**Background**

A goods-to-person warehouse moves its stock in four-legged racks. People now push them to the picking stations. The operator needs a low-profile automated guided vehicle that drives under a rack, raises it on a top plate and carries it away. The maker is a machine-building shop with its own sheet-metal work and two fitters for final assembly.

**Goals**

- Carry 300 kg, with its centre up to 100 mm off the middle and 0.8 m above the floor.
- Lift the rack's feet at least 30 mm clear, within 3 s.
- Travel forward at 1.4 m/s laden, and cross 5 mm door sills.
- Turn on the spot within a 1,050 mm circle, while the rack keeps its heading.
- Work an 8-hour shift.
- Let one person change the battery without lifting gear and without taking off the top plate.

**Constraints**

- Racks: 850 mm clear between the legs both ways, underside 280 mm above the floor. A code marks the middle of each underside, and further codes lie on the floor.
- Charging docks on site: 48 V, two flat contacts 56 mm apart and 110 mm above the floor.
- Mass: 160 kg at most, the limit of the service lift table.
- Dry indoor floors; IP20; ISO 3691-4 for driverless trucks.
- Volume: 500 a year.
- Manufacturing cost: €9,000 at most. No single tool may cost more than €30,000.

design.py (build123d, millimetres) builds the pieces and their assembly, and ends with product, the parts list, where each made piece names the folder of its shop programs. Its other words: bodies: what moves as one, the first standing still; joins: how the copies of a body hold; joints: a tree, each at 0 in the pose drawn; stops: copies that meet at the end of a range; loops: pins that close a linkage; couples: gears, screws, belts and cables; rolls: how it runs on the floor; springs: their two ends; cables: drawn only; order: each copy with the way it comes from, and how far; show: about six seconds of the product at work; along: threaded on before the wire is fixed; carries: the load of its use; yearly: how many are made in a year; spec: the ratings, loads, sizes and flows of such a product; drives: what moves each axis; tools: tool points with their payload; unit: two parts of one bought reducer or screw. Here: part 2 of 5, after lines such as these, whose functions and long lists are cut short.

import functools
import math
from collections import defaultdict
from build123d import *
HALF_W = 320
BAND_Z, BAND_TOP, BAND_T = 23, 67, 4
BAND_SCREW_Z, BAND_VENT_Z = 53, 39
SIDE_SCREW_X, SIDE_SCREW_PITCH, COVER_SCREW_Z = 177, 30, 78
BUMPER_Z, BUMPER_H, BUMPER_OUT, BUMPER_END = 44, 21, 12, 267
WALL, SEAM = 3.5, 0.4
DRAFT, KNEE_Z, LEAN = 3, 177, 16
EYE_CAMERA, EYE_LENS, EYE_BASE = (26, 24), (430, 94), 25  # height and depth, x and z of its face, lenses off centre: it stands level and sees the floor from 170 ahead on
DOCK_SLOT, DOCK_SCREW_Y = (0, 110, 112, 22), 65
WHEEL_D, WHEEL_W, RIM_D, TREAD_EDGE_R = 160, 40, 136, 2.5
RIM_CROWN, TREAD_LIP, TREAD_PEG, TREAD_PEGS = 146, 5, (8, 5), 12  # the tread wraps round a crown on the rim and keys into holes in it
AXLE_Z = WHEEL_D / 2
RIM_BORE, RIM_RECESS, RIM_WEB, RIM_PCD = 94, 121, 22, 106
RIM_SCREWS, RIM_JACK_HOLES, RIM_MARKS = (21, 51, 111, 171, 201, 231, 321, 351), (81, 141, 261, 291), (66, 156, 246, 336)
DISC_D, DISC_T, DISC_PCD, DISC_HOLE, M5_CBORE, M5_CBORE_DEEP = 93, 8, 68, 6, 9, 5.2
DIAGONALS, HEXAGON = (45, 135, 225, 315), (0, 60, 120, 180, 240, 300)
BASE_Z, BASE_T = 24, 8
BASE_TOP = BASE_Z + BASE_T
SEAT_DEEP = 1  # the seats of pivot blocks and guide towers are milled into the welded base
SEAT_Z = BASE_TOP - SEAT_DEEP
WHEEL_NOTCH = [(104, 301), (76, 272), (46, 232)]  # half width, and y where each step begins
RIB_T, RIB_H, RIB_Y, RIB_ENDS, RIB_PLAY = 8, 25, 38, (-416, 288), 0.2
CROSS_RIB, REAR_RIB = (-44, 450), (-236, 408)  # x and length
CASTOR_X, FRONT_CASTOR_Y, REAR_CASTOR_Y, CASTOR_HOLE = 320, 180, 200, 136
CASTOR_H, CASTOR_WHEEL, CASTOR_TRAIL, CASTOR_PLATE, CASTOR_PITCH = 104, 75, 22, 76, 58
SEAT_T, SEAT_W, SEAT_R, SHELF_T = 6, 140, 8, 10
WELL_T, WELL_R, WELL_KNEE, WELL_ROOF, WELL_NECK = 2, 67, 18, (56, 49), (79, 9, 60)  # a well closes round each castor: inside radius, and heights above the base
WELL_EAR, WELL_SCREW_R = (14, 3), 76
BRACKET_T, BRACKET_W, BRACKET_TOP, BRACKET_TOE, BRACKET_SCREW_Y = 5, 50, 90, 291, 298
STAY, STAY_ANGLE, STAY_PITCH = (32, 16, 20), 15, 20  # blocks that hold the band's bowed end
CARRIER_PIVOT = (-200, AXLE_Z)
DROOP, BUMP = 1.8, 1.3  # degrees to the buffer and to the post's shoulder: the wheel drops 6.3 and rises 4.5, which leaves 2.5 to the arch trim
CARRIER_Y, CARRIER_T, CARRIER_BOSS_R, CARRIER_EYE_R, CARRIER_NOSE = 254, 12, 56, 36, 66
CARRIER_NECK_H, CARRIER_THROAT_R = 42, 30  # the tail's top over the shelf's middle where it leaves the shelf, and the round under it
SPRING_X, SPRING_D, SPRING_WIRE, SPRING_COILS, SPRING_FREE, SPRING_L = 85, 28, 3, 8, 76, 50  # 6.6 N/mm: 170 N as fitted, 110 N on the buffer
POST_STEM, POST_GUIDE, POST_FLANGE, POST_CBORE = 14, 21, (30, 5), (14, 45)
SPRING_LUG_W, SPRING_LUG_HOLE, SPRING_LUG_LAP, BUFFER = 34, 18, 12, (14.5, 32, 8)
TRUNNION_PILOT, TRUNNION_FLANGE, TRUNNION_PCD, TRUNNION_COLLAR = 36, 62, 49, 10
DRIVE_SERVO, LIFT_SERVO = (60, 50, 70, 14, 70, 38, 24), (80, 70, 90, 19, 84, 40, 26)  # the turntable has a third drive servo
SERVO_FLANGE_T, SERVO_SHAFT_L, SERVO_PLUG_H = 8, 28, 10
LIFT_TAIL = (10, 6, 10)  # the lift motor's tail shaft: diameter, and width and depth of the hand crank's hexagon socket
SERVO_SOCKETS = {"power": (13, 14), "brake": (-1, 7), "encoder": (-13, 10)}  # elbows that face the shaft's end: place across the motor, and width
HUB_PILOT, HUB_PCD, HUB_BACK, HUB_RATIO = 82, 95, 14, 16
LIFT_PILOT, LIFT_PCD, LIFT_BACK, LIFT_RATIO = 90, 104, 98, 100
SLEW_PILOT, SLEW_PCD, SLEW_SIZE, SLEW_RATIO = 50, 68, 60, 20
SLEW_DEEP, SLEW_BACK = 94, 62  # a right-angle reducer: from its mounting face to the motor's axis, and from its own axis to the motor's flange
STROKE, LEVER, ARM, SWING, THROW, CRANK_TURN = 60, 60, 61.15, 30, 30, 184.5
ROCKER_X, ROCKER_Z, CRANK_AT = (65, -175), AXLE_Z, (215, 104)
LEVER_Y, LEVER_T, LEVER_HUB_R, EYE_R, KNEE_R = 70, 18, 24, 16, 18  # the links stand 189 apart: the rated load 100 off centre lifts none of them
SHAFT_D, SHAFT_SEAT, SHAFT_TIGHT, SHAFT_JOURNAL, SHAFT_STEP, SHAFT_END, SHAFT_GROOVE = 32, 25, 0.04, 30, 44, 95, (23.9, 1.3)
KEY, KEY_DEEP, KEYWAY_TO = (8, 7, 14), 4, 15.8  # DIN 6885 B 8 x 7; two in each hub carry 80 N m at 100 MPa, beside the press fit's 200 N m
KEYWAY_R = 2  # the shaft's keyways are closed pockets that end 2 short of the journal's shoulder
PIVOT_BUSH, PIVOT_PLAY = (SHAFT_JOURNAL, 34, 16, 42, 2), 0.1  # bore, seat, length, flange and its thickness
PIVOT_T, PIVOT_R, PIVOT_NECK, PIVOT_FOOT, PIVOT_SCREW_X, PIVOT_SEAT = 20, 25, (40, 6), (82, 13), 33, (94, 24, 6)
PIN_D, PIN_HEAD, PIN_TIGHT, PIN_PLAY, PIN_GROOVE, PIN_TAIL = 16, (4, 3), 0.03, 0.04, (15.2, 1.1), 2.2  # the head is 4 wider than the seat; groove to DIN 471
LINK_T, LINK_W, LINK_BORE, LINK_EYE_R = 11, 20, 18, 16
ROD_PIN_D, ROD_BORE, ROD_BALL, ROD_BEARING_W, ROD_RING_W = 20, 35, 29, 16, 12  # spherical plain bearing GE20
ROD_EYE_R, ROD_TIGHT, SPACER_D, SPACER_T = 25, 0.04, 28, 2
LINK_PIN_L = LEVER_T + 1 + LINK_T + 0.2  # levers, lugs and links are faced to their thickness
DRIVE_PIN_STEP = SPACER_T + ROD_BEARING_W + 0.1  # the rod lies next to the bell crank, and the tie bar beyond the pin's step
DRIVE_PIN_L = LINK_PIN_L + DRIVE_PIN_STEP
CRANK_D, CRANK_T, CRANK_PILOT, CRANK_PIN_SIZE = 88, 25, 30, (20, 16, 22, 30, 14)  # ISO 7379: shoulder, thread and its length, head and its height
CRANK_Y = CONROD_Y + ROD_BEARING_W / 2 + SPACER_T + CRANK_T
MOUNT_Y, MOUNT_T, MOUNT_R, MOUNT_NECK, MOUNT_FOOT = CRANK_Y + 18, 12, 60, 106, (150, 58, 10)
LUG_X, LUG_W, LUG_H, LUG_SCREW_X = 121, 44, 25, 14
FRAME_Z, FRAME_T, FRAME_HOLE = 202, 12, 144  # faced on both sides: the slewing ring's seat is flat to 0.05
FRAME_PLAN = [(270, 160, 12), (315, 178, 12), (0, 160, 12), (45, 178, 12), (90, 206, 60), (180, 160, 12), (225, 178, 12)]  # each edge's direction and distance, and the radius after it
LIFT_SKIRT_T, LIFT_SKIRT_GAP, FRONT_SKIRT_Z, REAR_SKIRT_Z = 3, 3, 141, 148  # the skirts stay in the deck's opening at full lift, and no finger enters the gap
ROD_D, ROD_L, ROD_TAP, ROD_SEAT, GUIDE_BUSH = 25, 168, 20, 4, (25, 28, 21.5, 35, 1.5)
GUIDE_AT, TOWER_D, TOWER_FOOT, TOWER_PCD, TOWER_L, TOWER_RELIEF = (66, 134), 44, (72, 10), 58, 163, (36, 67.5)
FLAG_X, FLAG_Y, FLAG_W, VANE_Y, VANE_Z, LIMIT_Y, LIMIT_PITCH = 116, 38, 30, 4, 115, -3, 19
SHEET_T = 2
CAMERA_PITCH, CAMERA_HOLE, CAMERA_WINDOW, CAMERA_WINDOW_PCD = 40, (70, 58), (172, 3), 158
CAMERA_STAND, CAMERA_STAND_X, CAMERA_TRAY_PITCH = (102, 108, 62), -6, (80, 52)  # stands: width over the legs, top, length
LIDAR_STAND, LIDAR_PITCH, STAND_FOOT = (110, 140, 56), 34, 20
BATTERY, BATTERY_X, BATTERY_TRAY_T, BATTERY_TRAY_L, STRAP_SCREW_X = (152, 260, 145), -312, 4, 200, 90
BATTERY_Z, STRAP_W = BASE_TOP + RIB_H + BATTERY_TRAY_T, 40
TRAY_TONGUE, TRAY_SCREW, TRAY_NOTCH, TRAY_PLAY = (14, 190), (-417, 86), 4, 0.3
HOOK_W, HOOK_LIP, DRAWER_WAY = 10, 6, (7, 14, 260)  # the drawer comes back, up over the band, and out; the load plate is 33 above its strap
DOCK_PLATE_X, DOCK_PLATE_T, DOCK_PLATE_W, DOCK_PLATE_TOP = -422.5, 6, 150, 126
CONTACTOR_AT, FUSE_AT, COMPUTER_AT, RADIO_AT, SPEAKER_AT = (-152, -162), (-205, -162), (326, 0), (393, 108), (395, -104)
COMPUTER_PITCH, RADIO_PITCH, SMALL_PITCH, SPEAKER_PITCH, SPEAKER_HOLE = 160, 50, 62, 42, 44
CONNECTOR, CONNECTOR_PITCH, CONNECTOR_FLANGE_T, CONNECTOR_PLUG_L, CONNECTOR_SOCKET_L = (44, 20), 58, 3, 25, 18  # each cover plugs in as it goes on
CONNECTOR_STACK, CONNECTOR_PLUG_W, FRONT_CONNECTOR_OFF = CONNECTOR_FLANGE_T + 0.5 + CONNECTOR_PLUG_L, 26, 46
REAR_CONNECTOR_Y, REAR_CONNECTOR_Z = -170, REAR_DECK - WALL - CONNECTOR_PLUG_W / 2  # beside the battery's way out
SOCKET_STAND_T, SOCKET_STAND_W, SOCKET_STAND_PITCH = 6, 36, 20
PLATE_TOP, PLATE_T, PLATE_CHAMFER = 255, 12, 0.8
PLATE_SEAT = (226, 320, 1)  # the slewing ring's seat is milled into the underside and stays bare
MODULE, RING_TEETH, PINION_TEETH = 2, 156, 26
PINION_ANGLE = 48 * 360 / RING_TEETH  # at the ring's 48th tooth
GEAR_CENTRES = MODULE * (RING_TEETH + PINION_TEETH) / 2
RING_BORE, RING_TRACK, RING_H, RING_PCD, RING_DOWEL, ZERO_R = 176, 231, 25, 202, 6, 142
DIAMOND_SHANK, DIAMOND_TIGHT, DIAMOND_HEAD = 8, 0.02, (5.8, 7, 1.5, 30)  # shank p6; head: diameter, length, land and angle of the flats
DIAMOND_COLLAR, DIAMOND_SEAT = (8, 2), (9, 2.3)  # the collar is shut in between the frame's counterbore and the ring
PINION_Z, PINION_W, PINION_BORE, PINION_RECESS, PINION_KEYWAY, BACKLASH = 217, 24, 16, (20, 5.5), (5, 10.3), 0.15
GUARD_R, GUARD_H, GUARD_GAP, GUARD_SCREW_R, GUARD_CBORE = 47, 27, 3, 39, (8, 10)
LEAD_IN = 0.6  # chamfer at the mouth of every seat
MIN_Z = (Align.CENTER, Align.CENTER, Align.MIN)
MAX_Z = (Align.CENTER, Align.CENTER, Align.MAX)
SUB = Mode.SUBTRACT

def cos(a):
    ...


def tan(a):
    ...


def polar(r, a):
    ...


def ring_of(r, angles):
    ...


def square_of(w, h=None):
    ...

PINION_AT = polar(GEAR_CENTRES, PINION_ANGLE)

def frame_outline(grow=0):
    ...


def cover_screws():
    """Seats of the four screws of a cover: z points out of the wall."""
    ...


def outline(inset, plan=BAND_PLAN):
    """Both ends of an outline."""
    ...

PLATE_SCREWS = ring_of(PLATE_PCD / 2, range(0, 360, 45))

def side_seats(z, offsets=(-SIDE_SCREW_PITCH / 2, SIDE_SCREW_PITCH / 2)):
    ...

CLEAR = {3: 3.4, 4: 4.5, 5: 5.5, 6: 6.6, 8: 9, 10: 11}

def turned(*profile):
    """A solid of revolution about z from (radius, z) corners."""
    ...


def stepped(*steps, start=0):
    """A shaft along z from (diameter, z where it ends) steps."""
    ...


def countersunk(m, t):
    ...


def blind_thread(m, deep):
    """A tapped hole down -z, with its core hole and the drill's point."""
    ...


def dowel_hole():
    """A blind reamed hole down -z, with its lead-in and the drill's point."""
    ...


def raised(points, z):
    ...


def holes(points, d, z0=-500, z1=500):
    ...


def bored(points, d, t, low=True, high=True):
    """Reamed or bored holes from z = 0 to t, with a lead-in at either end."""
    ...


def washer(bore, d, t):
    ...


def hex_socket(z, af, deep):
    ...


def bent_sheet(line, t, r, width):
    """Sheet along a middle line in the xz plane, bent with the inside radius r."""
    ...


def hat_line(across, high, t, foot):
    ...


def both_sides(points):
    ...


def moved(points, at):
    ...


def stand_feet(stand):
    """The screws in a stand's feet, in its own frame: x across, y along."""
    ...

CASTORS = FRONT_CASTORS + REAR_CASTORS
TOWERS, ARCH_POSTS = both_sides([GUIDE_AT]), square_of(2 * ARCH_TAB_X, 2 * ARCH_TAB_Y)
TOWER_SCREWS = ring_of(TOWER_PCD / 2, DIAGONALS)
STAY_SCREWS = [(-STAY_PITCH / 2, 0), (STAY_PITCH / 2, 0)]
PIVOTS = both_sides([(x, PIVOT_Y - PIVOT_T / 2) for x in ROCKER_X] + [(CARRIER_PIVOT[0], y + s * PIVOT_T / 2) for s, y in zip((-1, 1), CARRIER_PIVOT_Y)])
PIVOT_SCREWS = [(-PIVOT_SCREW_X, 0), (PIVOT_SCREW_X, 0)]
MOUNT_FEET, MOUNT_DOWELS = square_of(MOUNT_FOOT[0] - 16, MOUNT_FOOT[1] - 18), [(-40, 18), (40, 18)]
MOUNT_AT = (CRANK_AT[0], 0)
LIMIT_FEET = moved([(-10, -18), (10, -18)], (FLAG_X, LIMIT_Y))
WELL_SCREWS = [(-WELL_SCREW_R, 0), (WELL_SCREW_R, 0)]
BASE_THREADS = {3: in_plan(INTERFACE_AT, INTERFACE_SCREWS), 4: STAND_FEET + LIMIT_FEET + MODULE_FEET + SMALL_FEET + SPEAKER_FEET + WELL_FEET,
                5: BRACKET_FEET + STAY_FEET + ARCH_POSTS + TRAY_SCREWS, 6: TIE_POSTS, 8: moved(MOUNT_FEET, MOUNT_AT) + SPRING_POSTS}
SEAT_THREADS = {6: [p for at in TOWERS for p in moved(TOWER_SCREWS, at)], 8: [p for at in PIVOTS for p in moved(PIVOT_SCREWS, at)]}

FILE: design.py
def make_base_plate():
    with BuildPart() as base:
        with BuildSketch() as plan:
            add(outline(BAND_T + 0.5))
            for half, y in WHEEL_NOTCH:
                with Locations((0, y + 60), (0, -y - 60)):
                    RectangleRounded(2 * half, 120, 5, mode=SUB)
            RectangleRounded(*CAMERA_HOLE, 10, mode=SUB)
            for places, d in ((CASTORS, CASTOR_HOLE), ([SPEAKER_AT], SPEAKER_HOLE)):
                with Locations(*places):
                    Circle(d / 2, mode=SUB)
        extrude(plan.sketch, amount=BASE_T, dir=(0, 0, 1))
        with BuildSketch(Plane.XY.offset(BASE_T)):
            with Locations(*PIVOTS):
                RectangleRounded(*PIVOT_SEAT)
            with Locations(*TOWERS):
                Circle(TOWER_FOOT[0] / 2)
        extrude(amount=-SEAT_DEEP, mode=SUB)
        for m, places in (*BASE_THREADS.items(), *SEAT_THREADS.items()):
            holes(places, m)
        holes(moved(MOUNT_DOWELS, MOUNT_AT) + PIVOTS, RING_DOWEL)
    return base.part


def rib(x0, x1, slots, slot_z):
    """A rib on edge along x, with a half-depth slot where another crosses it."""
    with BuildPart() as part:
        with BuildSketch(Plane.XZ):
            with Locations((x0, 0)):
                Rectangle(x1 - x0, RIB_H, align=Align.MIN)
            with Locations(*[(x, slot_z) for x in slots]):
                Rectangle(RIB_T + RIB_PLAY, RIB_H + RIB_PLAY, mode=SUB)
        extrude(amount=RIB_T / 2, both=True)
    return part.part


def make_long_rib():
    """Its hook holds the battery's drawer down, and takes the charger's push."""
    x, low = BATTERY_X + BATTERY_TRAY_L / 2 - TRAY_NOTCH + TRAY_PLAY, BATTERY_TRAY_T + TRAY_PLAY
    with BuildPart() as part:
        add(rib(*RIB_ENDS, (CROSS_RIB[0], REAR_RIB[0]), RIB_H))
        with BuildSketch(Plane.XZ):
            with Locations((x, RIB_H)):
                Polygon((0, 0), (HOOK_W, 0), (HOOK_W, low + HOOK_LIP), (-HOOK_LIP, low + HOOK_LIP), (-HOOK_LIP, low + 1), (2 - HOOK_LIP, low), (0, low), align=None)
        extrude(amount=RIB_T / 2, both=True)
    return part.part


def make_cross_rib():
    return rib(-CROSS_RIB[1] / 2, CROSS_RIB[1] / 2, (-RIB_Y, RIB_Y), 0)


SOCKET_STAND_SCREWS = [(s * SOCKET_STAND_PITCH / 2, BASE_TOP + RIB_H / 2) for s in (-1, 1)]
REAR_RIB_THREADS = [(REAR_CONNECTOR_Y + y, -RIB_T / 2, z - BASE_TOP) for y, z in SOCKET_STAND_SCREWS]
CONNECTOR_SCREWS = [(-CONNECTOR_PITCH / 2, 0), (CONNECTOR_PITCH / 2, 0)]
SOCKET_STAND_THREADS = moved(CONNECTOR_SCREWS, (0, REAR_CONNECTOR_Z))


def make_rear_rib():
    with BuildPart() as part:
        add(rib(-REAR_RIB[1] / 2, REAR_RIB[1] / 2, (-RIB_Y, RIB_Y), 0))
        with Locations(*[Plane(p, z_dir=(0, -1, 0)) for p in REAR_RIB_THREADS]):
            Hole(2.5)
    return part.part


def make_socket_stand():
    """It holds the rear cover's socket on the rear rib. Its rear face is z = 0, and y is the height."""
    half, head, low, top = SOCKET_STAND_W / 2, CONNECTOR_PITCH / 2 + 6, BASE_TOP + 5, REAR_CONNECTOR_Z + CONNECTOR[1] / 2
    side = [(half, low), (half, top - 50), (head, top - 28), (head, top)]
    with BuildPart() as stand:
        with BuildSketch():
            Polygon(*side, *[(-x, y) for x, y in side[::-1]], align=None)
            with Locations((0, REAR_CONNECTOR_Z)):
                Rectangle(CONNECTOR[0] + 1, CONNECTOR[1] + 1, mode=SUB)
        extrude(amount=-SOCKET_STAND_T)
        holes(SOCKET_STAND_SCREWS, CLEAR[5])
        holes(SOCKET_STAND_THREADS, 5)
    return stand.part


DOCK_POLES, DOCK_SCREWS, DOCK_SLEEVE = [(-28, 0), (28, 0)], [(-DOCK_SCREW_Y, 0), (DOCK_SCREW_Y, 0)], 14
DOCK_PLATE_THREADS = moved(DOCK_SCREWS, (0, DOCK_SLOT[1]))


def make_dock_plate():
    """It stands on the battery's tray. Its rear face is z = 0, and y is the height."""
    with BuildPart() as plate:
        with BuildSketch() as plan:
            with Locations((0, BATTERY_Z)):
                Rectangle(DOCK_PLATE_W, DOCK_PLATE_TOP - BATTERY_Z, align=(Align.CENTER, Align.MIN))
            fillet(plan.vertices().group_by(Axis.Y)[-1], 6)
        extrude(amount=-DOCK_PLATE_T)
        holes(moved(DOCK_POLES, (0, DOCK_SLOT[1])), DOCK_SLEEVE + 1)
        holes(DOCK_PLATE_THREADS, 5)
    return plate.part


SEAT_TOP = CASTOR_H + SEAT_T - BASE_TOP
SEAT_LINE = [(s * (SEAT_W + SEAT_T) / 2, z) for s, z in ((-1, 0), (-1, SEAT_TOP - SEAT_T / 2), (1, SEAT_TOP - SEAT_T / 2), (1, 0))]
SEAT_POSTS = [(FRONT_CONNECTOR_OFF, x) for x, _ in CONNECTOR_SCREWS]


def make_castor_seat():
    with BuildPart() as seat:
        add(bent_sheet(SEAT_LINE, SEAT_T, SEAT_R, CASTOR_PLATE))
        holes(square_of(CASTOR_PITCH), CLEAR[6])
        holes(SEAT_POSTS, 5)
    return seat.part


def well_form(t):
    """The room inside a castor's well (t = 0), or its outside: a bell with a square neck that the castor's plate passes from below."""
    (r, roof), (side, corner, top) = WELL_ROOF, WELL_NECK
    with BuildPart(mode=Mode.PRIVATE) as form:
        add(turned((0, 0), (WELL_R + t, 0), (WELL_R + t - WELL_KNEE * tan(1), WELL_KNEE), (r + t, roof + t), (0, roof + t)))
        with BuildSketch(Plane.XY.offset(roof)):
            RectangleRounded(side + 2 * t, side + 2 * t, corner + t)
        extrude(amount=top - roof, taper=1)
    return form.part


def make_castor_well():
    """It keeps what the treads throw up out of the body."""
    with BuildPart() as well:
        with BuildSketch():
            SlotCenterToCenter(2 * WELL_SCREW_R, WELL_EAR[0])
        extrude(amount=WELL_EAR[1], taper=1)
        add(well_form(WELL_T))
        add(well_form(0), mode=SUB)
        holes(WELL_SCREWS, CLEAR[4])
    return well.part


BRACKET_LINE = [(BRACKET_TOE - HALF_W, BASE_TOP + BRACKET_T / 2), (-BAND_T - BRACKET_T / 2, BASE_TOP + BRACKET_T / 2), (-BAND_T - BRACKET_T / 2, BAND_TOP - 0.1),
                (-BAND_T - BRACKET_T / 2 - (BRACKET_TOP - BAND_TOP) * tan(DRAFT), BRACKET_TOP - 0.1)]
BRACKET_HOLES = [(BRACKET_SCREW_Y - HALF_W, s * SIDE_SCREW_PITCH / 2, BASE_TOP + BRACKET_T) for s in (-1, 1)]
BRACKET_AT = Plane((SIDE_SCREW_X, HALF_W, 0), x_dir=(0, 1, 0), z_dir=(0, 0, 1))


def bracket_threads():
    """The thread and the seat of each screw that comes through band and cover."""
    seats = [(4, p.offset(-BAND_T)) for p in side_seats(BAND_SCREW_Z)[2:]] + [(5, Plane(p).offset(-WALL)) for p in cover_screws()[2:]]
    return [(m, Plane(BRACKET_AT.location.inverse() * p.location)) for m, p in seats]


def make_cover_bracket():
    """x points out of the body, and the band's face lies at x = 0."""
    with BuildPart() as bracket:
        add(bent_sheet(BRACKET_LINE, BRACKET_T, BRACKET_T, BRACKET_W))
        holes(BRACKET_HOLES, CLEAR[5])
        for m, seat in bracket_threads():
            with Locations(seat):
                Hole(m / 2, BRACKET_T + 1)
    return bracket.part


def make_band_stay():
    with BuildPart() as stay:
        Box(*STAY, align=MIN_Z)
        holes(STAY_SCREWS, CLEAR[5])
        with Locations((0, 0, BUMPER_Z - BASE_TOP)):
            Cylinder(2, STAY[1], rotation=(90, 0, 0), mode=SUB)
    return stay.part


def make_castor_plate():
    with BuildPart() as plate:
        with BuildSketch(Plane.XY.offset(CASTOR_H)):
            RectangleRounded(CASTOR_PLATE, CASTOR_PLATE, 8)
        extrude(amount=-7)
        add(stepped((66, CASTOR_H - 7), start=CASTOR_H - 18))
        add(stepped((44.2, CASTOR_H - 15), (54.2, CASTOR_H - 9), start=CASTOR_H - 18), mode=SUB)
        holes(square_of(CASTOR_PITCH), 6)
    return plate.part


def make_castor_fork():
    low, top = CASTOR_WHEEL / 2 - 13, CASTOR_H - 25
    with BuildPart() as fork:
        add(stepped((66, CASTOR_H - 18.1), (44, CASTOR_H - 14.9), (54, CASTOR_H - 9.05), start=top))
        with BuildSketch(Plane.XZ) as web:
            Polygon((-CASTOR_TRAIL - 13, top - 12), (-CASTOR_TRAIL - 13, low), (12 - CASTOR_TRAIL, low), (28, top), (-28, top), align=None)
            fillet(web.vertices().group_by(Axis.Y)[0], 9)
            with Locations((-CASTOR_TRAIL, CASTOR_WHEEL / 2)):
                Circle(5.05, mode=SUB)
        extrude(amount=5.8, both=True)
    return fork.part


def make_castor_wheels():
    with BuildPart() as wheels:
        add(stepped((CASTOR_WHEEL, -6), (10, 6), (CASTOR_WHEEL, 24), start=-24))
        fillet(wheels.edges().filter_by(GeomType.CIRCLE).filter_by(lambda e: e.radius > 10), 2)
    return wheels.part


# ======================================================================== servo motors and reducers
# The shaft points along +z, and the plugs stand on +y.

def servo_section(size):
    flange, _, circle = size[:3]
    with BuildSketch(mode=Mode.PRIVATE) as section:
        Rectangle(flange, flange)
        Circle(circle / 2 + 6, mode=Mode.INTERSECT)
        with Locations(*ring_of(circle / 2 + 3, DIAGONALS)):
            Circle(8, mode=SUB)
    return section.sketch


def servo_flange(size):
    with BuildSketch(mode=Mode.PRIVATE) as flange:
        Rectangle(size[0], size[0])
        Circle(size[2] / 2 + 6, mode=Mode.INTERSECT)
    return flange.sketch


def servo_plug(size, name):
    """The mouth of a socket."""
    z = -size[4] - (size[5] + size[6] / 2 if name == "encoder" else size[5] / 2)
    return Plane((SERVO_SOCKETS[name][0], size[0] / 2 + SERVO_PLUG_H, z + 9))


def socket_on(size, name):
    width = SERVO_SOCKETS[name][1]
    with Locations(servo_plug(size, name)):
        with Locations((0, width / 2, -4)):
            Box(width, width / 2 + SERVO_PLUG_H + 0.5, 10, align=(Align.CENTER, Align.MAX, Align.MAX))
        Cylinder(width / 2 - 0.5, 5, align=MAX_Z)


def servo_stator(size):
    flange, pilot, circle, shaft, length = size[:5]
    with BuildPart() as stator:
        extrude(servo_flange(size), amount=-SERVO_FLANGE_T, dir=(0, 0, 1))
        extrude(servo_section(size), amount=-length, dir=(0, 0, 1))
        Cylinder(pilot / 2, 3, align=MIN_Z)
        holes(ring_of(circle / 2, DIAGONALS), CLEAR[5])
        add(stepped((shaft + 0.1, 8 - length), (flange / 2 + 1, -12), (shaft + 0.1, 3), start=-length), mode=SUB)
    return stator.part


def servo_brake(size):
    flange, _, _, shaft, length, brake, _ = size
    with BuildPart() as housing:
        extrude(Pos(0, 0, -length) * servo_section(size), amount=-brake, dir=(0, 0, 1))
        socket_on(size, "power")
        socket_on(size, "brake")
        add(stepped((shaft + 0.1, -length - 10.2), (0.7 * flange + 1, -length - 5.8), (shaft + 0.1, -length), start=-length - brake), mode=SUB)
    return housing.part


def servo_encoder(size):
    top = -size[4] - size[5]
    with BuildPart() as cap:
        extrude(Pos(0, 0, top) * servo_section(size), amount=-size[6], dir=(0, 0, 1))
        socket_on(size, "encoder")
        holes([(0, 0)], 38, top - size[6] + 5, top)
    return cap.part


def servo_rotor(size):
    """Code disc, brake disc, magnets and keyed shaft."""
    flange, _, _, shaft, length, brake, _ = size
    with BuildPart() as rotor:
        add(stepped((32, -length - brake - 5), (shaft, -length - 10), (0.7 * flange, -length - 6), (shaft, 8.1 - length), (flange / 2, -12.1), (shaft, SERVO_SHAFT_L), start=-length - brake - 7))
        with Locations((shaft / 2, 0, SERVO_SHAFT_L - 10)):
            Box(4, 5, 16)
    return rotor.part


LIFT_TAIL_END = -sum(LIFT_SERVO[4:])


def make_lift_motor_encoder():
    """Its end is open for the tail shaft."""
    return servo_encoder(LIFT_SERVO) - stepped((LIFT_TAIL[0] + 1, LIFT_TAIL_END + 6), start=LIFT_TAIL_END - 1)


def make_lift_motor_rotor():
    """Its tail shaft ends flush with the encoder's cap."""
    d, af, deep = LIFT_TAIL
    with BuildPart() as rotor:
        add(servo_rotor(LIFT_SERVO))
        add(stepped((d, -sum(LIFT_SERVO[4:6]) - 6), start=LIFT_TAIL_END))
    return rotor.part - hex_socket(LIFT_TAIL_END + deep, af, deep)


def reducer_input(size, back, end):
    """The coupling on the motor's shaft and the sun gear's shaft; the motor's flange lies at z = -back."""
    with BuildPart() as sun:
        add(stepped((28, SERVO_SHAFT_L + 3 - back), (12, end), start=4 - back))
        holes([(0, 0)], size[3], -back, SERVO_SHAFT_L - back)
        with Locations((size[3] / 2, 0, -back)):
            Box(4.4, 5, SERVO_SHAFT_L, align=MIN_Z, mode=SUB)
    return sun.part


def motor_seat(size, back, end):
    add(stepped((size[1], 3.5 - back), (28.2, SERVO_SHAFT_L + 3.1 - back), (12.1, end), start=-back), mode=SUB)
    holes(ring_of(size[2] / 2, DIAGONALS), 5, -back, 10 - back)


HUB_FLANGE = HALF_W - CARRIER_Y - RIM_WEB
HUB_END = HALF_W - CARRIER_Y - DISC_T


def make_hub_housing():
    with BuildPart() as housing:
        add(stepped((HUB_PILOT, 0), (HUB_PCD + 13, 16), (88, 24), (72, 34), (80, 42), (72, HUB_END - 9.1), start=-HUB_BACK))
        motor_seat(DRIVE_SERVO, HUB_BACK, HUB_END)
        holes(ring_of(HUB_PCD / 2, HEXAGON), 6, 0, 16)
    return housing.part


def make_hub_drum():
    with BuildPart() as drum:
        add(stepped((RIM_BORE - 0.04, HUB_FLANGE - 10), (RIM_PCD + 12, HUB_FLANGE), (RIM_BORE - 0.04, HUB_END), start=24.5))
        add(stepped((72.1, 33.95), (80.1, 42.05), (72.1, HUB_END - 9), start=24), mode=SUB)
        holes(ring_of(RIM_PCD / 2, RIM_SCREWS), 5)
        holes(ring_of(DISC_PCD / 2, DIAGONALS), 5, HUB_END - 8, HUB_END)
    return drum.part


def make_lift_reducer_housing():
    with BuildPart() as housing:
        add(stepped((92, -8), (LIFT_PCD + 12, 0), (LIFT_PILOT - 0.04, MOUNT_T), start=14 - LIFT_BACK))
        extrude(Pos(0, 0, -LIFT_BACK) * servo_flange(LIFT_SERVO), amount=14, dir=(0, 0, 1))
        motor_seat(LIFT_SERVO, LIFT_BACK, 0)
        add(stepped((84.1, -19.95), (78.1, MOUNT_T), start=-40.05), mode=SUB)
        holes(ring_of(LIFT_PCD / 2, HEXAGON), CLEAR[6], -8, 0)
    return housing.part


CRANK_SCREWS = ring_of(THROW, HEXAGON[1:])
LIFT_OUTPUT = MOUNT_Y - CRANK_Y


def make_lift_reducer_output():
    with BuildPart() as output:
        add(stepped((84, -20), (78, LIFT_OUTPUT), (CRANK_PILOT - 0.03, LIFT_OUTPUT + 5), start=-40))
        holes(CRANK_SCREWS, 8, LIFT_OUTPUT - 16, LIFT_OUTPUT)
    return output.part


SLEW_INPUT = Plane((0, 0, -SLEW_DEEP), x_dir=(0, 1, 0), z_dir=(1, 0, 0)).location * Rot(0, 0, 180)  # the motor lies along -x, its plugs down


def make_slew_reducer_housing():
    """Two planetary stages over a bevel stage."""
    with BuildPart() as housing:
        extrude(servo_flange(DRIVE_SERVO), amount=-12, dir=(0, 0, 1))
        add(stepped((SLEW_SIZE - 2, 0), (SLEW_PILOT - 0.04, 5), start=-SLEW_DEEP))
        with Locations(SLEW_INPUT):
            Box(SLEW_SIZE, SLEW_SIZE, SLEW_SIZE)
            Cylinder(SLEW_SIZE / 2 - 2, SLEW_BACK, align=MAX_Z)
        extrude(SLEW_INPUT * Pos(0, 0, -SLEW_BACK) * servo_flange(DRIVE_SERVO), amount=12, dir=(1, 0, 0))
        with Locations(SLEW_INPUT):
            motor_seat(DRIVE_SERVO, SLEW_BACK, 0)
        add(stepped((12.1, -20.05), (50.1, -5.95), (24.1, 5), start=-SLEW_DEEP - 6.1), mode=SUB)
        holes(ring_of(SLEW_PCD / 2, DIAGONALS), 6, -12, 0)
    return housing.part


PINION_SEAT = PINION_Z - FRAME_Z
PINION_SHAFT_END = PINION_SEAT + PINION_W - PINION_RECESS[1] - 0.5


def make_slew_reducer_output():
    with BuildPart() as output:
        add(stepped((12, -20), (50, -6), (24, PINION_SEAT), (PINION_BORE - 0.02, PINION_SHAFT_END), start=-SLEW_DEEP - 6))
        with Locations((PINION_BORE / 2, 0, PINION_SEAT + 9)):
            Box(4, PINION_KEYWAY[0] - 0.02, 14)
        holes([(0, 0)], 6, PINION_SHAFT_END - 14, PINION_SHAFT_END)
    return output.part


# ======================================================================== wheels and suspension

TREAD_SEAT = [(RIM_D / 2, 0), (RIM_D / 2, TREAD_LIP), (RIM_CROWN / 2, TREAD_LIP + 2), (RIM_CROWN / 2, WHEEL_W - TREAD_LIP - 2), (RIM_D / 2, WHEEL_W - TREAD_LIP), (RIM_D / 2, WHEEL_W)]


PEG_SEATS = [Plane((*polar(RIM_CROWN / 2, a), WHEEL_W / 2), z_dir=(*polar(1, a), 0)) for a in range(6, 360, 360 // TREAD_PEGS)]


def tread_peg():
    r, deep = TREAD_PEG[0] / 2, TREAD_PEG[1]
    return turned((0, 1), (r, 1), (r, -deep), (0, -deep - 0.6 * r))

def make_wheel_rim():
    """z outward from the wheel's inner face."""
    bore, step = RIM_BORE / 2, WHEEL_W - RIM_WEB
    with BuildPart() as rim:
        add(turned((RIM_RECESS / 2, 0), *TREAD_SEAT, (bore + LEAD_IN, WHEEL_W), (bore, WHEEL_W - LEAD_IN), (bore, step + LEAD_IN), (bore + LEAD_IN, step), (RIM_RECESS / 2, step)))
        with Locations(*raised(ring_of(RIM_PCD / 2, RIM_SCREWS), WHEEL_W)):
            CounterBoreHole(CLEAR[5] / 2, M5_CBORE / 2, M5_CBORE_DEEP)
        holes(ring_of(RIM_PCD / 2, RIM_JACK_HOLES), 7)
        holes(ring_of(RIM_PCD / 2, RIM_MARKS), 2.5, WHEEL_W - 2, WHEEL_W)
        with Locations(*PEG_SEATS):
            add(tread_peg(), mode=SUB)
    return rim.part


def make_wheel_tread():
    """Polyurethane, bonded to the blasted and primed rim; its pegs carry the peak torque at 1.2 MPa without the bond."""
    with BuildPart() as tread:
        add(turned(*TREAD_SEAT, (WHEEL_D / 2, WHEEL_W), (WHEEL_D / 2, 0)))
        fillet(tread.edges().filter_by(GeomType.CIRCLE).filter_by(lambda e: e.radius > RIM_CROWN / 2 + 1), TREAD_EDGE_R)
        with Locations(*PEG_SEATS):
            add(tread_peg())
    return tread.part


def make_hub_disc():
    with BuildPart() as disc:
        Cylinder(DISC_D / 2, DISC_T, align=MIN_Z)
        chamfer(disc.edges().group_by(Axis.Z)[-1], 0.5)
        holes([(0, 0)], DISC_HOLE)
        with Locations(*raised(ring_of(DISC_PCD / 2, DIAGONALS), DISC_T)):
            CounterBoreHole(CLEAR[5] / 2, M5_CBORE / 2, M5_CBORE_DEEP)
    return disc.part


CARRIER_EYE = (CARRIER_PIVOT[0], 0)
TRUNNION_SCREWS = ring_of(TRUNNION_PCD / 2, DIAGONALS)


def make_wheel_carrier():
    """About the axle, from z = 0 down; its tail passes over the castor's well, and is deepest at its neck."""
    x, r, shelf = CARRIER_EYE[0], CARRIER_EYE_R, CASTOR_H + SHELF_T / 2 - AXLE_Z
    end, neck = -CASTOR_X - CASTOR_PLATE / 2, -CASTOR_X + CASTOR_PLATE / 2
    throat = (neck + 10, shelf - 10, 0)
    with BuildPart() as carrier:
        with BuildSketch() as plan:
            Polygon((CARRIER_NOSE, -r), (CARRIER_NOSE, -10), (24, CARRIER_BOSS_R + 1), (-24, CARRIER_BOSS_R + 1), (x / 2, r), (x, r), (neck, shelf + CARRIER_NECK_H), (end, shelf + 16), (end, shelf - 10),
                    throat[:2], (x - 25, -r), align=None)
            fillet(plan.vertices().sort_by_distance(throat)[1:], 4)
            fillet(plan.vertices().sort_by_distance(throat)[0], CARRIER_THROAT_R)
            Circle(CARRIER_BOSS_R)
        extrude(amount=-CARRIER_T)
        holes(ring_of(HUB_PCD / 2, HEXAGON) + moved(TRUNNION_SCREWS, CARRIER_EYE), CLEAR[6])
        for at, d in (((0, 0), HUB_PILOT), (CARRIER_EYE, TRUNNION_PILOT)):
            with Locations((*at, -CARRIER_T)):
                bored([(0, 0)], d, CARRIER_T)
    return carrier.part


def make_castor_shelf():
    """About the rear castor's axis; its edge toward +y is welded to the carrier."""
    with BuildPart() as shelf:
        with BuildSketch() as plan:
            with Locations((0, -CASTOR_PLATE / 2)):
                Rectangle(CASTOR_PLATE, CASTOR_PLATE / 2 + CARRIER_Y - CARRIER_T - REAR_CASTOR_Y, align=(Align.CENTER, Align.MIN))
            fillet(plan.vertices().group_by(Axis.Y)[0], 8)
        extrude(amount=SHELF_T)
        holes(square_of(CASTOR_PITCH), CLEAR[6])
    return shelf.part


SPRING_ARM = SPRING_X - CARRIER_PIVOT[0]
SPRING_LUG_Z = BASE_TOP + BUFFER[2] + round((SPRING_ARM + BUFFER[1] / 2) * tan(DROOP), 1)
SPRING_Z = SPRING_LUG_Z + SHELF_T
POST_SHOULDER = SPRING_Z + round((SPRING_ARM + POST_GUIDE / 2) * tan(BUMP) + 0.1, 1) - BASE_TOP
POST_L = SPRING_Z + SPRING_L + POST_FLANGE[1] - BASE_TOP


def make_spring_lug():
    """About the spring's axis; its fork is welded to both sides of the carrier's nose."""
    nose = CARRIER_NOSE - SPRING_X
    with BuildPart() as lug:
        with BuildSketch():
            Circle(SPRING_LUG_W / 2)
            Rectangle(SPRING_LUG_LAP - nose, SPRING_LUG_W, align=(Align.MAX, Align.CENTER))
            with Locations((nose, 0)):
                Rectangle(SPRING_LUG_LAP, CARRIER_T + RIB_PLAY, align=(Align.MAX, Align.CENTER), mode=SUB)
            Circle(SPRING_LUG_HOLE / 2, mode=SUB)
        extrude(amount=SHELF_T)
    return lug.part


def post_profile():
    """From the foot to the flange's top: (radius, z)."""
    stem, guide, flange, seat = POST_STEM / 2, POST_GUIDE / 2, POST_FLANGE[0] / 2, POST_L - POST_FLANGE[1]
    return [(stem - 0.3, 0), (stem, 0.3), (stem, POST_SHOULDER), (guide, POST_SHOULDER), (guide, seat), (flange, seat), (flange, POST_L)]


def make_spring_post():
    """Its screw draws it down onto the base: the flange loads the spring, and the shoulder ends the wheel's rise."""
    with BuildPart() as post:
        add(turned((0, 0), *post_profile(), (0, POST_L)))
        with Locations((0, 0, POST_L)):
            CounterBoreHole(CLEAR[8] / 2, POST_CBORE[0] / 2, POST_CBORE[1])
    return post.part


def make_suspension_spring():
    with BuildPart() as spring:
        add(washer(SPRING_D - 2 * SPRING_WIRE, SPRING_D, SPRING_L))
    return spring.part


def trunnion_profile():
    """From the inner end to the outer, the carrier's outer face at z = 0: (radius, z)."""
    journal, pilot, flange = (SHAFT_JOURNAL - PIN_PLAY) / 2, TRUNNION_PILOT / 2 - 0.015, TRUNNION_FLANGE / 2
    low, high = -CARRIER_T - TRUNNION_COLLAR, TRUNNION_COLLAR
    return [(journal - 1, low - PIVOT_T), (journal, low - PIVOT_T + 1), (journal, low), (pilot - 0.5, low), (pilot, low + 0.5), (pilot, 0), (flange, 0),
            (flange, high), (journal, high), (journal, high + PIVOT_T - 1), (journal - 1, high + PIVOT_T)]


def make_carrier_trunnion():
    corners = trunnion_profile()
    with BuildPart() as trunnion:
        add(turned((0, corners[0][1]), *corners, (0, corners[-1][1])))
        holes(TRUNNION_SCREWS, 6)
    return trunnion.part


# ======================================================================== lift

LEVER_PINS = [polar(LEVER, -45), polar(ARM, 45)]  # in the bell crank, whose keyways lie on x
ROCKER_TURN = 45 - SWING
TIPS = [moved([polar(LEVER, -SWING)], (x, ROCKER_Z))[0] for x in ROCKER_X]
KNEES = [moved([polar(ARM, 90 - SWING)], (x, ROCKER_Z))[0] for x in ROCKER_X]
LUGS = [(LUG_X, FRAME_Z - LUG_H), (LUG_X + ROCKER_X[1] - ROCKER_X[0], FRAME_Z - LUG_H)]
LINK_L, TIE_L = math.dist(TIPS[0], LUGS[0]), ROCKER_X[0] - ROCKER_X[1]
LINK_TURN = math.degrees(math.atan2(LUGS[0][1] - TIPS[0][1], LUGS[0][0] - TIPS[0][0]))
CRANK_REST = math.degrees(math.atan2(CRANK_AT[1] - KNEES[0][1], CRANK_AT[0] - KNEES[0][0]))  # lower dead centre
CRANK_PIN = moved([polar(THROW, CRANK_REST)], CRANK_AT)[0]
CONROD_L = math.dist(KNEES[0], CRANK_PIN)


PIVOT_LOW = SEAT_Z - ROCKER_Z


def make_pivot_block():
    """About the shaft; the bush's flange lies on z = 0."""
    with BuildPart() as block:
        with BuildSketch() as plan:
            Circle(PIVOT_R)
            Rectangle(PIVOT_NECK[0], -PIVOT_LOW, align=(Align.CENTER, Align.MAX))
            with Locations((0, PIVOT_LOW)):
                Rectangle(*PIVOT_FOOT, align=(Align.CENTER, Align.MIN))
            fillet([v for v in plan.vertices() if abs(abs(v.X) - PIVOT_NECK[0] / 2) < 0.01], PIVOT_NECK[1])
        extrude(amount=PIVOT_T)
        bored([(0, 0)], PIVOT_BUSH[1], PIVOT_T, high=False)
        with Locations(Plane((0, PIVOT_LOW, PIVOT_T / 2), x_dir=(1, 0, 0), z_dir=(0, -1, 0))):
            dowel_hole()
            with Locations(*PIVOT_SCREWS):
                Hole(CLEAR[8] / 2, PIVOT_FOOT[1])
    return block.part


def shaft_profile():
    """One half of the rocker shaft from its end: (radius, z)."""
    journal, seat = (SHAFT_JOURNAL - PIN_PLAY) / 2, (SHAFT_SEAT + SHAFT_TIGHT) / 2
    return [(seat - LEAD_IN, SHAFT_END), (seat, SHAFT_END - 1), (seat, LEVER_Y), (journal - 0.5, LEVER_Y), (journal, LEVER_Y - 0.5), (journal, SHAFT_STEP), (SHAFT_D / 2, SHAFT_STEP)]


LEVER_MIDDLE, LEVER_END = LEVER_Y + LEVER_T / 2, LEVER_Y + LEVER_T
KEY_Y, SHAFT_GROOVE_Y = LEVER_END - KEY[2] / 2, LEVER_END + 0.1
KEY_SEATS = [Plane((s * (SHAFT_SEAT / 2 - KEY_DEEP), 0, z), x_dir=(0, 0, 1), z_dir=(s, 0, 0)) for z in (KEY_Y, -KEY_Y) for s in (1, -1)]


def make_rocker_shaft():
    half = shaft_profile()
    with BuildPart() as shaft:
        add(turned((0, SHAFT_END), *half, *[(r, -z) for r, z in half[::-1]], (0, -SHAFT_END)))
        with Locations((0, 0, SHAFT_GROOVE_Y), (0, 0, -SHAFT_GROOVE_Y - SHAFT_GROOVE[1])):
            add(washer(SHAFT_GROOVE[0], SHAFT_D, SHAFT_GROOVE[1]), mode=SUB)
        with BuildSketch(*KEY_SEATS):
            RectangleRounded(KEY[2] + 2 * KEYWAY_R, KEY[0], KEYWAY_R)
        extrude(amount=SHAFT_D / 2, mode=SUB)
    return shaft.part


def tapered_arm(r0, r1, end):
    """A hub and an eye, joined by their tangents."""
    length, way = math.hypot(*end), math.degrees(math.atan2(end[1], end[0]))
    a = math.degrees(math.acos((r0 - r1) / length))
    with BuildSketch(mode=Mode.PRIVATE) as arm:
        Polygon(polar(r0, way - a), *moved([polar(r1, way - a), polar(r1, way + a)], end), polar(r0, way + a), align=None)
        Circle(r0)
        with Locations(end):
            Circle(r1)
    return arm.sketch


def make_bell_crank():
    with BuildPart() as crank:
        with BuildSketch() as plan:
            for pin, r in zip(LEVER_PINS, (EYE_R, KNEE_R)):
                add(tapered_arm(LEVER_HUB_R, r, pin))
            fillet([v for v in plan.vertices() if abs(v.Y) < 1 and v.X > 0], 14)
        extrude(amount=LEVER_T)
        bored([(0, 0)], SHAFT_SEAT, LEVER_T)
        for pin, d in zip(LEVER_PINS, (PIN_D, ROD_PIN_D)):
            bored([pin], d, LEVER_T)
        Box(2 * KEYWAY_TO, KEY[0], LEVER_T, align=MIN_Z, mode=SUB)
    return crank.part


def bar_with_eyes(length, width, eye_r, bore):
    with BuildPart() as bar:
        with BuildSketch() as plan:
            Rectangle(length, width, align=(Align.MIN, Align.CENTER))
            with Locations((0, 0), (length, 0)):
                Circle(eye_r)
            fillet([v for v in plan.vertices() if abs(abs(v.Y) - width / 2) < 0.01], 15)
        extrude(amount=LINK_T)
        bored([(0, 0), (length, 0)], bore, LINK_T, high=False)
    return bar.part


def make_lift_link():
    return bar_with_eyes(LINK_L, LINK_W, LINK_EYE_R, LINK_BORE)


def make_tie_bar():
    return bar_with_eyes(TIE_L, LINK_W, LINK_EYE_R, LINK_BORE)


def make_connecting_rod():
    return bar_with_eyes(CONROD_L, LINK_W + 4, ROD_EYE_R, ROD_BORE - ROD_TIGHT)


def pin_profile(length, seat=PIN_D):
    """From the tip to the head: (radius, z). The part next to the head is pressed in, the rest runs; a thicker seat runs on to a step."""
    run, thick, tight, head, end = (PIN_D - PIN_PLAY) / 2, (seat - PIN_PLAY / 2) / 2, (seat + PIN_TIGHT) / 2, (seat + PIN_HEAD[0]) / 2, length + PIN_GROOVE[1] + PIN_TAIL
    step = LEVER_T + DRIVE_PIN_STEP
    shank = [(run, step), (thick - 0.5, step), (thick, step - 0.5), (thick, LEVER_T)] if seat > PIN_D else [(run, LEVER_T)]
    return [(run - LEAD_IN, end), (run, end - LEAD_IN), *shank, (tight, LEVER_T - 0.5), (tight, 0), (head, 0), (head, -PIN_HEAD[1])]


def pin(length, seat=PIN_D):
    corners = pin_profile(length, seat)
    with BuildPart() as part:
        add(turned((0, corners[0][1]), *corners, (0, -PIN_HEAD[1])))
        with Locations((0, 0, length)):
            add(washer(PIN_GROOVE[0], PIN_D + 1, PIN_GROOVE[1]), mode=SUB)
    return part.part


def make_link_pin():
    return pin(LINK_PIN_L)


def make_drive_pin():
    return pin(DRIVE_PIN_L, ROD_PIN_D)


def make_rod_bearing_ball():
    with BuildPart() as ball:
        Sphere(ROD_BALL / 2)
        Box(ROD_BORE, ROD_BORE, ROD_BEARING_W, mode=Mode.INTERSECT)
        holes([(0, 0)], ROD_PIN_D)
    return ball.part


def make_rod_bearing_ring():
    with BuildPart() as ring:
        Cylinder(ROD_BORE / 2, ROD_RING_W)
        Sphere(ROD_BALL / 2 + 0.03, mode=SUB)
    return ring.part


CRANK_CBORE, CRANK_PIN_SEAT = (14, 11.5), CRANK_PIN_SIZE[0] - ROD_BEARING_W - SPACER_T - 0.1


def make_crank_pin():
    """A shoulder screw; its shoulder bears on z = 0."""
    shoulder, m, length, head, high = CRANK_PIN_SIZE
    return stepped((m, 0), (ROD_PIN_D - 0.02, shoulder), (head, shoulder + high), start=-length) - hex_socket(shoulder + high, 10, 7)


def make_crank_disc():
    """z outward from the reducer's flange; the pin stands on +x."""
    with BuildPart() as disc:
        add(turned((CRANK_PILOT / 2 + LEAD_IN, 0), (CRANK_D / 2, 0), (CRANK_D / 2, CRANK_T), (CRANK_PILOT / 2, CRANK_T), (CRANK_PILOT / 2, LEAD_IN)))
        with Locations(*raised(CRANK_SCREWS, CRANK_T)):
            CounterBoreHole(CLEAR[8] / 2, CRANK_CBORE[0] / 2, CRANK_CBORE[1])
        with Locations((THROW, 0, CRANK_T)):
            CounterBoreHole(CRANK_PIN_SIZE[1] / 2, ROD_PIN_D / 2, CRANK_PIN_SEAT)
    return disc.part


def make_lift_motor_foot():
    with BuildPart() as foot:
        with BuildSketch():
            RectangleRounded(*MOUNT_FOOT[:2], 5)
        extrude(amount=MOUNT_FOOT[2])
        holes(MOUNT_FEET, CLEAR[8])
        holes(MOUNT_DOWELS, RING_DOWEL)
    return foot.part


def make_lift_motor_plate():
    """About the crank's axis, z outward from the reducer's flange."""
    with BuildPart() as plate:
        with BuildSketch():
            Circle(MOUNT_R)
            Rectangle(MOUNT_NECK, CRANK_AT[1] - BASE_TOP - MOUNT_FOOT[2], align=(Align.CENTER, Align.MAX))
        extrude(amount=MOUNT_T)
        bored([(0, 0)], LIFT_PILOT, MOUNT_T, high=False)
        holes(ring_of(LIFT_PCD / 2, HEXAGON), 6)
    return plate.part


LUG_TAP = 15


def make_frame_lug():
    with BuildPart() as lug:
        with BuildSketch() as plan:
            Polygon((-LUG_W / 2, LUG_H), (-LUG_W / 2, -EYE_R), (LUG_W / 2, -EYE_R), (LUG_W / 2, LUG_H), align=None)
            fillet(plan.vertices().group_by(Axis.Y)[0], EYE_R)
        extrude(amount=LEVER_T, dir=(0, 0, 1))
        bored([(0, 0)], PIN_D, LEVER_T)
        with Locations(*[Plane((x, LUG_H, LEVER_T / 2), z_dir=(0, 1, 0)) for x in (-LUG_SCREW_X, LUG_SCREW_X)]):
            blind_thread(8, LUG_TAP)
        with Locations(Plane((0, LUG_H, LEVER_T / 2), z_dir=(0, 1, 0))):
            dowel_hole()
    return lug.part


def make_guide_tower():
    foot, bore, (relief, shoulder) = TOWER_FOOT[0] / 2 - 0.03, GUIDE_BUSH[1] / 2, TOWER_RELIEF
    with BuildPart() as tower:
        add(turned((relief / 2, 0), (foot - 0.3, 0), (foot, 0.3), (foot, TOWER_FOOT[1]), (TOWER_D / 2, TOWER_FOOT[1]), (TOWER_D / 2, TOWER_L), (bore + LEAD_IN, TOWER_L),
                   (bore, TOWER_L - LEAD_IN), (bore, shoulder + LEAD_IN), (bore + LEAD_IN, shoulder), (relief / 2, shoulder)))
        holes(TOWER_SCREWS, CLEAR[6])
    return tower.part


def make_guide_rod():
    r = ROD_D / 2 - 0.02  # f7
    with BuildPart() as rod:
        add(turned((0, 0), (r - LEAD_IN, 0), (r, LEAD_IN), (r, ROD_L - LEAD_IN), (r - LEAD_IN, ROD_L), (0, ROD_L)))
        with Locations((0, 0, ROD_L)):
            blind_thread(10, ROD_TAP)
    return rod.part


RING_SCREWS = ring_of(RING_PCD / 2, [22.5 + 45 * k for k in range(8)])
RING_DOWELS = ring_of(RING_PCD / 2, (90, 270))  # the round dowel beside the pinion, then the diamond pin
LUG_DOWELS = both_sides([(x, LEVER_MIDDLE) for x, _ in LUGS])
LUG_SCREWS = [(x + s * LUG_SCREW_X, y) for x, y in LUG_DOWELS for s in (-1, 1)]
SLEW_SCREWS = moved(ring_of(SLEW_PCD / 2, DIAGONALS), PINION_AT)
WINDOW_SCREWS = ring_of(CAMERA_WINDOW_PCD / 2, HEXAGON[::2])
GUARD_SCREWS = ring_of(GUARD_SCREW_R, (PINION_ANGLE - 90, PINION_ANGLE + 90))
FLAG_SCREWS = [(FLAG_X + 14, FLAG_Y - 7), (FLAG_X + 14, FLAG_Y + 7)]
ZERO_AT, SKIRT_TAP = (-ZERO_R, 0), 7
SKIRT_SCREWS = {"front": [(0, 45), (2, -50), (2, 50), (3, 30), (4, -18)], "rear": [(4, 45), (5, -100), (5, 50), (0, -45)]}  # an edge of the frame, and the place along it


def skirt_seats(end, out=LIFT_SKIRT_T):
    """Seats of a skirt's screws, from the frame's underside: z points out of its edge."""
    edges = [(*FRAME_PLAN[k][:2], along) for k, along in SKIRT_SCREWS[end]]
    return [Plane(Vector(*polar(p + out, a), FRAME_T / 2) + Vector(polar(along, a + 90)), z_dir=(*polar(1, a), 0)) for a, p, along in edges]


def make_lift_frame():
    with BuildPart() as frame:
        with BuildSketch():
            add(frame_outline())
            Circle(FRAME_HOLE / 2, mode=SUB)
        extrude(amount=FRAME_T)
        bored([PINION_AT], SLEW_PILOT, FRAME_T, high=False)
        bored(TOWERS, ROD_D, ROD_SEAT, high=False)
        for places, d in ((RING_SCREWS, 8), (RING_DOWELS + LUG_DOWELS, RING_DOWEL), (WINDOW_SCREWS + FLAG_SCREWS + moved(GUARD_SCREWS, PINION_AT), 4), ([ZERO_AT], 12)):
            holes(places, d)
        holes(RING_DOWELS[1:], DIAMOND_SEAT[0], FRAME_T - DIAMOND_SEAT[1], FRAME_T)
        for places, m in ((LUG_SCREWS, 8), (SLEW_SCREWS, 6), (TOWERS, 10)):
            with Locations(*raised(places, FRAME_T)):
                countersunk(m, FRAME_T)
        with Locations(*skirt_seats("front", 0), *skirt_seats("rear", 0)):
            blind_thread(3, SKIRT_TAP)
    return frame.part


def lift_skirt(end, way, low):
    """One half of the guard that hangs round the frame, from the frame's underside."""
    with BuildPart() as skirt:
        with BuildSketch(Plane.XY.offset(low - FRAME_Z)):
            add(frame_outline(LIFT_SKIRT_T))
            add(frame_outline(), mode=SUB)
        extrude(amount=FRAME_Z + FRAME_T - low)
        split(bisect_by=Plane((way * SEAM, 0, 0), z_dir=(way, 0, 0)))
        with Locations(*skirt_seats(end)):
            countersunk(3, LIFT_SKIRT_T)
    return skirt.part


def make_front_skirt():
    return lift_skirt("front", 1, FRONT_SKIRT_Z)


def make_rear_skirt():
    return lift_skirt("rear", -1, REAR_SKIRT_Z)


def make_camera_window():
    """It closes the frame's opening over the upward camera."""
    with BuildPart() as window:
        Cylinder(CAMERA_WINDOW[0] / 2, CAMERA_WINDOW[1], align=MIN_Z)
        holes(WINDOW_SCREWS, CLEAR[4])
    return window.part


FLAG_LINE = [(24, -SHEET_T / 2), (0, -SHEET_T / 2), (0, VANE_Z - 5 - FRAME_Z)]


def make_limit_flag():
    with BuildPart() as flag:
        add(bent_sheet(FLAG_LINE, SHEET_T, SHEET_T, FLAG_W))
        with Locations((0, 0, VANE_Z - FRAME_Z)):
            Box(SHEET_T, FLAG_Y - VANE_Y, 10, align=(Align.CENTER, Align.MAX, Align.CENTER))
        holes(moved(FLAG_SCREWS, (-FLAG_X, -FLAG_Y)), CLEAR[4])
    return flag.part


LIMIT_LINE = [(-27, SHEET_T / 2), (-SHEET_T / 2, SHEET_T / 2), (-SHEET_T / 2, VANE_Z + STROKE + 10 - BASE_TOP)]
LIMIT_SCREWS = [(0, s * LIMIT_PITCH / 2, z - BASE_TOP) for z in (VANE_Z, VANE_Z + STROKE) for s in (-1, 1)]


def make_limit_bracket():
    """The switches sit on its face at x = 0."""
    with BuildPart() as bracket:
        add(bent_sheet(LIMIT_LINE, SHEET_T, SHEET_T, 36))
        holes([(y - LIMIT_Y, x - FLAG_X) for x, y in LIMIT_FEET], CLEAR[4])
        with Locations(*[Plane(p, z_dir=(1, 0, 0)) for p in LIMIT_SCREWS]):
            Hole(CLEAR[3] / 2, SHEET_T + 1)
    return bracket.part


def make_limit_switch():
    with BuildPart() as switch:
        Box(26, 8, 3, align=MIN_Z)
        Box(13, 8, 18, align=MIN_Z)
        with Locations((0, 0, 5)):
            Box(5, 8, 13, align=MIN_Z, mode=SUB)
        holes([(-LIMIT_PITCH / 2, 0), (LIMIT_PITCH / 2, 0)], 3.2)
    return switch.part


# ======================================================================== turntable

def gear_outline(teeth, thinner):
    """Involute teeth of 20 degrees, the first on +x."""
    pitch_r = MODULE * teeth / 2
    base, tip, root = pitch_r * cos(20), pitch_r + MODULE, pitch_r - 1.25 * MODULE

    def half(r):
        a = math.acos(min(base / r, 1))
        return math.degrees((math.pi * MODULE / 2 - thinner) / (2 * pitch_r) + tan(20) - math.radians(20) - math.tan(a) + a)

    radii, edges = (max(base, root), pitch_r, tip), []
    for k in range(teeth):
        up, down = ([polar(r, 360 * k / teeth + way * half(r)) for r in radii] for way in (-1, 1))
        foot = [polar(root, 360 * k / teeth - half(root)), polar(root, 360 * k / teeth + half(root)), polar(root, 360 * (k + 1) / teeth - half(root))]
        edges += [Edge.make_three_point_arc(*up), Edge.make_line(up[2], down[2]), Edge.make_three_point_arc(*down), Edge.make_line(foot[1], foot[2])]
        if base > root:
            edges += [Edge.make_line(foot[0], up[0]), Edge.make_line(down[0], foot[1])]
    return Face(Wire(edges))


RING_STEP = PLATE_TOP - PLATE_T + PLATE_SEAT[2] - RING_H - FRAME_Z - FRAME_T


def ball_track(grow):
    r, z = RING_TRACK / 2 + grow, (RING_H + RING_STEP) / 2
    return turned((0, -1), (r, -1), (r, z - 5), (r + 5, z), (r, z + 5), (r, RING_H + RING_STEP + 1), (0, RING_H + RING_STEP + 1))


def make_slewing_ring_inner():
    with BuildPart() as ring:
        add(washer(RING_BORE, RING_TRACK + 20, RING_H) & ball_track(-0.03))
        with Locations(*raised(RING_SCREWS, RING_H)):
            CounterBoreHole(CLEAR[8] / 2, 7, 8.5)
        holes(RING_DOWELS, RING_DOWEL, 0, 12)
    return ring.part


def make_diamond_pin():
    """Its lands look along x, across the line to the round dowel, so the ring's hole is free along that line."""
    d, length, land, angle = DIAMOND_HEAD
    shank, r, collar, foot = (RING_DOWEL + DIAMOND_TIGHT) / 2, d / 2, DIAMOND_COLLAR[0] / 2, DIAMOND_COLLAR[1]
    ridge = land / 2 + math.sqrt(r ** 2 - (land / 2) ** 2) * tan(angle)
    with BuildPart() as pin:
        add(turned((0, -DIAMOND_SHANK), (shank - LEAD_IN, -DIAMOND_SHANK), (shank, LEAD_IN - DIAMOND_SHANK), (shank, 0), (collar, 0), (collar, foot),
                   (r, foot), (r, foot + length - LEAD_IN), (r - LEAD_IN, foot + length), (0, foot + length)))
        with BuildSketch(Plane.XY.offset(foot)):
            Circle(RING_DOWEL)
            Polygon((ridge / tan(angle), 0), (0, ridge), (-ridge / tan(angle), 0), (0, -ridge), align=None, mode=SUB)
        extrude(amount=length, mode=SUB)
    return pin.part


def make_slewing_ring_gear():
    with BuildPart() as ring:
        extrude(Pos(0, 0, RING_STEP) * gear_outline(RING_TEETH, 0), amount=RING_H, dir=(0, 0, 1))
        add(ball_track(0.03), mode=SUB)
        holes(PLATE_SCREWS, 10, RING_STEP + RING_H - 18, RING_STEP + RING_H)
        holes([ZERO_AT], 4, RING_STEP, RING_STEP + 10)
    return ring.part


def make_pinion():
    with BuildPart() as pinion:
        extrude(gear_outline(PINION_TEETH, BACKLASH), amount=PINION_W, dir=(0, 0, 1))
        with Locations((0, 0, PINION_W)):
            CounterBoreHole(PINION_BORE / 2, PINION_RECESS[0] / 2 + 1.5, PINION_RECESS[1])
        Cone(PINION_BORE / 2 + LEAD_IN, PINION_BORE / 2, LEAD_IN, align=MIN_Z, mode=SUB)
        Box(PINION_KEYWAY[1], PINION_KEYWAY[0], PINION_W, align=(Align.MIN, Align.CENTER, Align.MIN), mode=SUB)
    return pinion.part


def make_pinion_guard():
    """About the pinion; it keeps fingers out of the mesh on both sides."""
    with BuildPart() as guard:
        with BuildSketch() as plan:
            Circle(GUARD_R)
            Circle(MODULE * (PINION_TEETH + 2) / 2 + GUARD_GAP, mode=SUB)
            with Locations(polar(-GEAR_CENTRES, PINION_ANGLE)):
                Circle(MODULE * (RING_TEETH + 2) / 2 + GUARD_GAP, mode=SUB)
            fillet(plan.vertices().filter_by(lambda v: abs(v.Y) > 0.01), 2)
            with Locations((0, FRAME_PLAN[4][1] + LIFT_SKIRT_T - PINION_AT[1])):  # it ends at the skirt's face
                Rectangle(2 * GUARD_R, GUARD_R, align=(Align.CENTER, Align.MIN), mode=SUB)
        extrude(amount=GUARD_H)
        with Locations(*raised(GUARD_SCREWS, GUARD_H)):
            CounterBoreHole(CLEAR[4] / 2, GUARD_CBORE[0] / 2, GUARD_CBORE[1])
    return guard.part


ZERO_SENSOR_L = 48


def make_zero_sensor():
    return stepped((9, -40), (12, 0), start=-ZERO_SENSOR_L)


def thin_nut(d, af, t):
    with BuildPart() as nut:
        with BuildSketch():
            RegularPolygon(af / 2, 6, major_radius=False)
            Circle(d / 2, mode=SUB)
        extrude(amount=t)
    return nut.part


# ======================================================================== stands and trays

def stand_line(stand):
    return hat_line(stand[0], stand[1] - BASE_TOP, SHEET_T, STAND_FOOT)


def stand(size, top_holes):
    with BuildPart() as part:
        add(bent_sheet(stand_line(size), SHEET_T, SHEET_T, size[2]))
        for places, d in ((stand_feet(size), CLEAR[4]), *top_holes):
            holes(places, d)
    return part.part


CAMERA_SCREWS, TRAY_POSTS = moved(square_of(CAMERA_PITCH), (-CAMERA_STAND_X, 0)), square_of(*CAMERA_TRAY_PITCH)


def make_camera_stand():
    return stand(CAMERA_STAND, [(CAMERA_SCREWS, CLEAR[4]), (TRAY_POSTS, CLEAR[3])])


EYE_CAMERA_AT = Plane((EYE_LENS[0] - EYE_CAMERA[1] / 2, 0, EYE_LENS[1]), x_dir=(0, 1, 0), z_dir=(1, 0, 0))
EYE_THREADS = [(-7, -6), (7, -6)]  # in each end of the camera: up, and forward
EYE_SCREWS = [Plane(EYE_CAMERA_AT.from_local_coords((s * LIDAR_STAND[0] / 2, *at)), z_dir=(0, s, 0)) for s in (-1, 1) for at in EYE_THREADS]
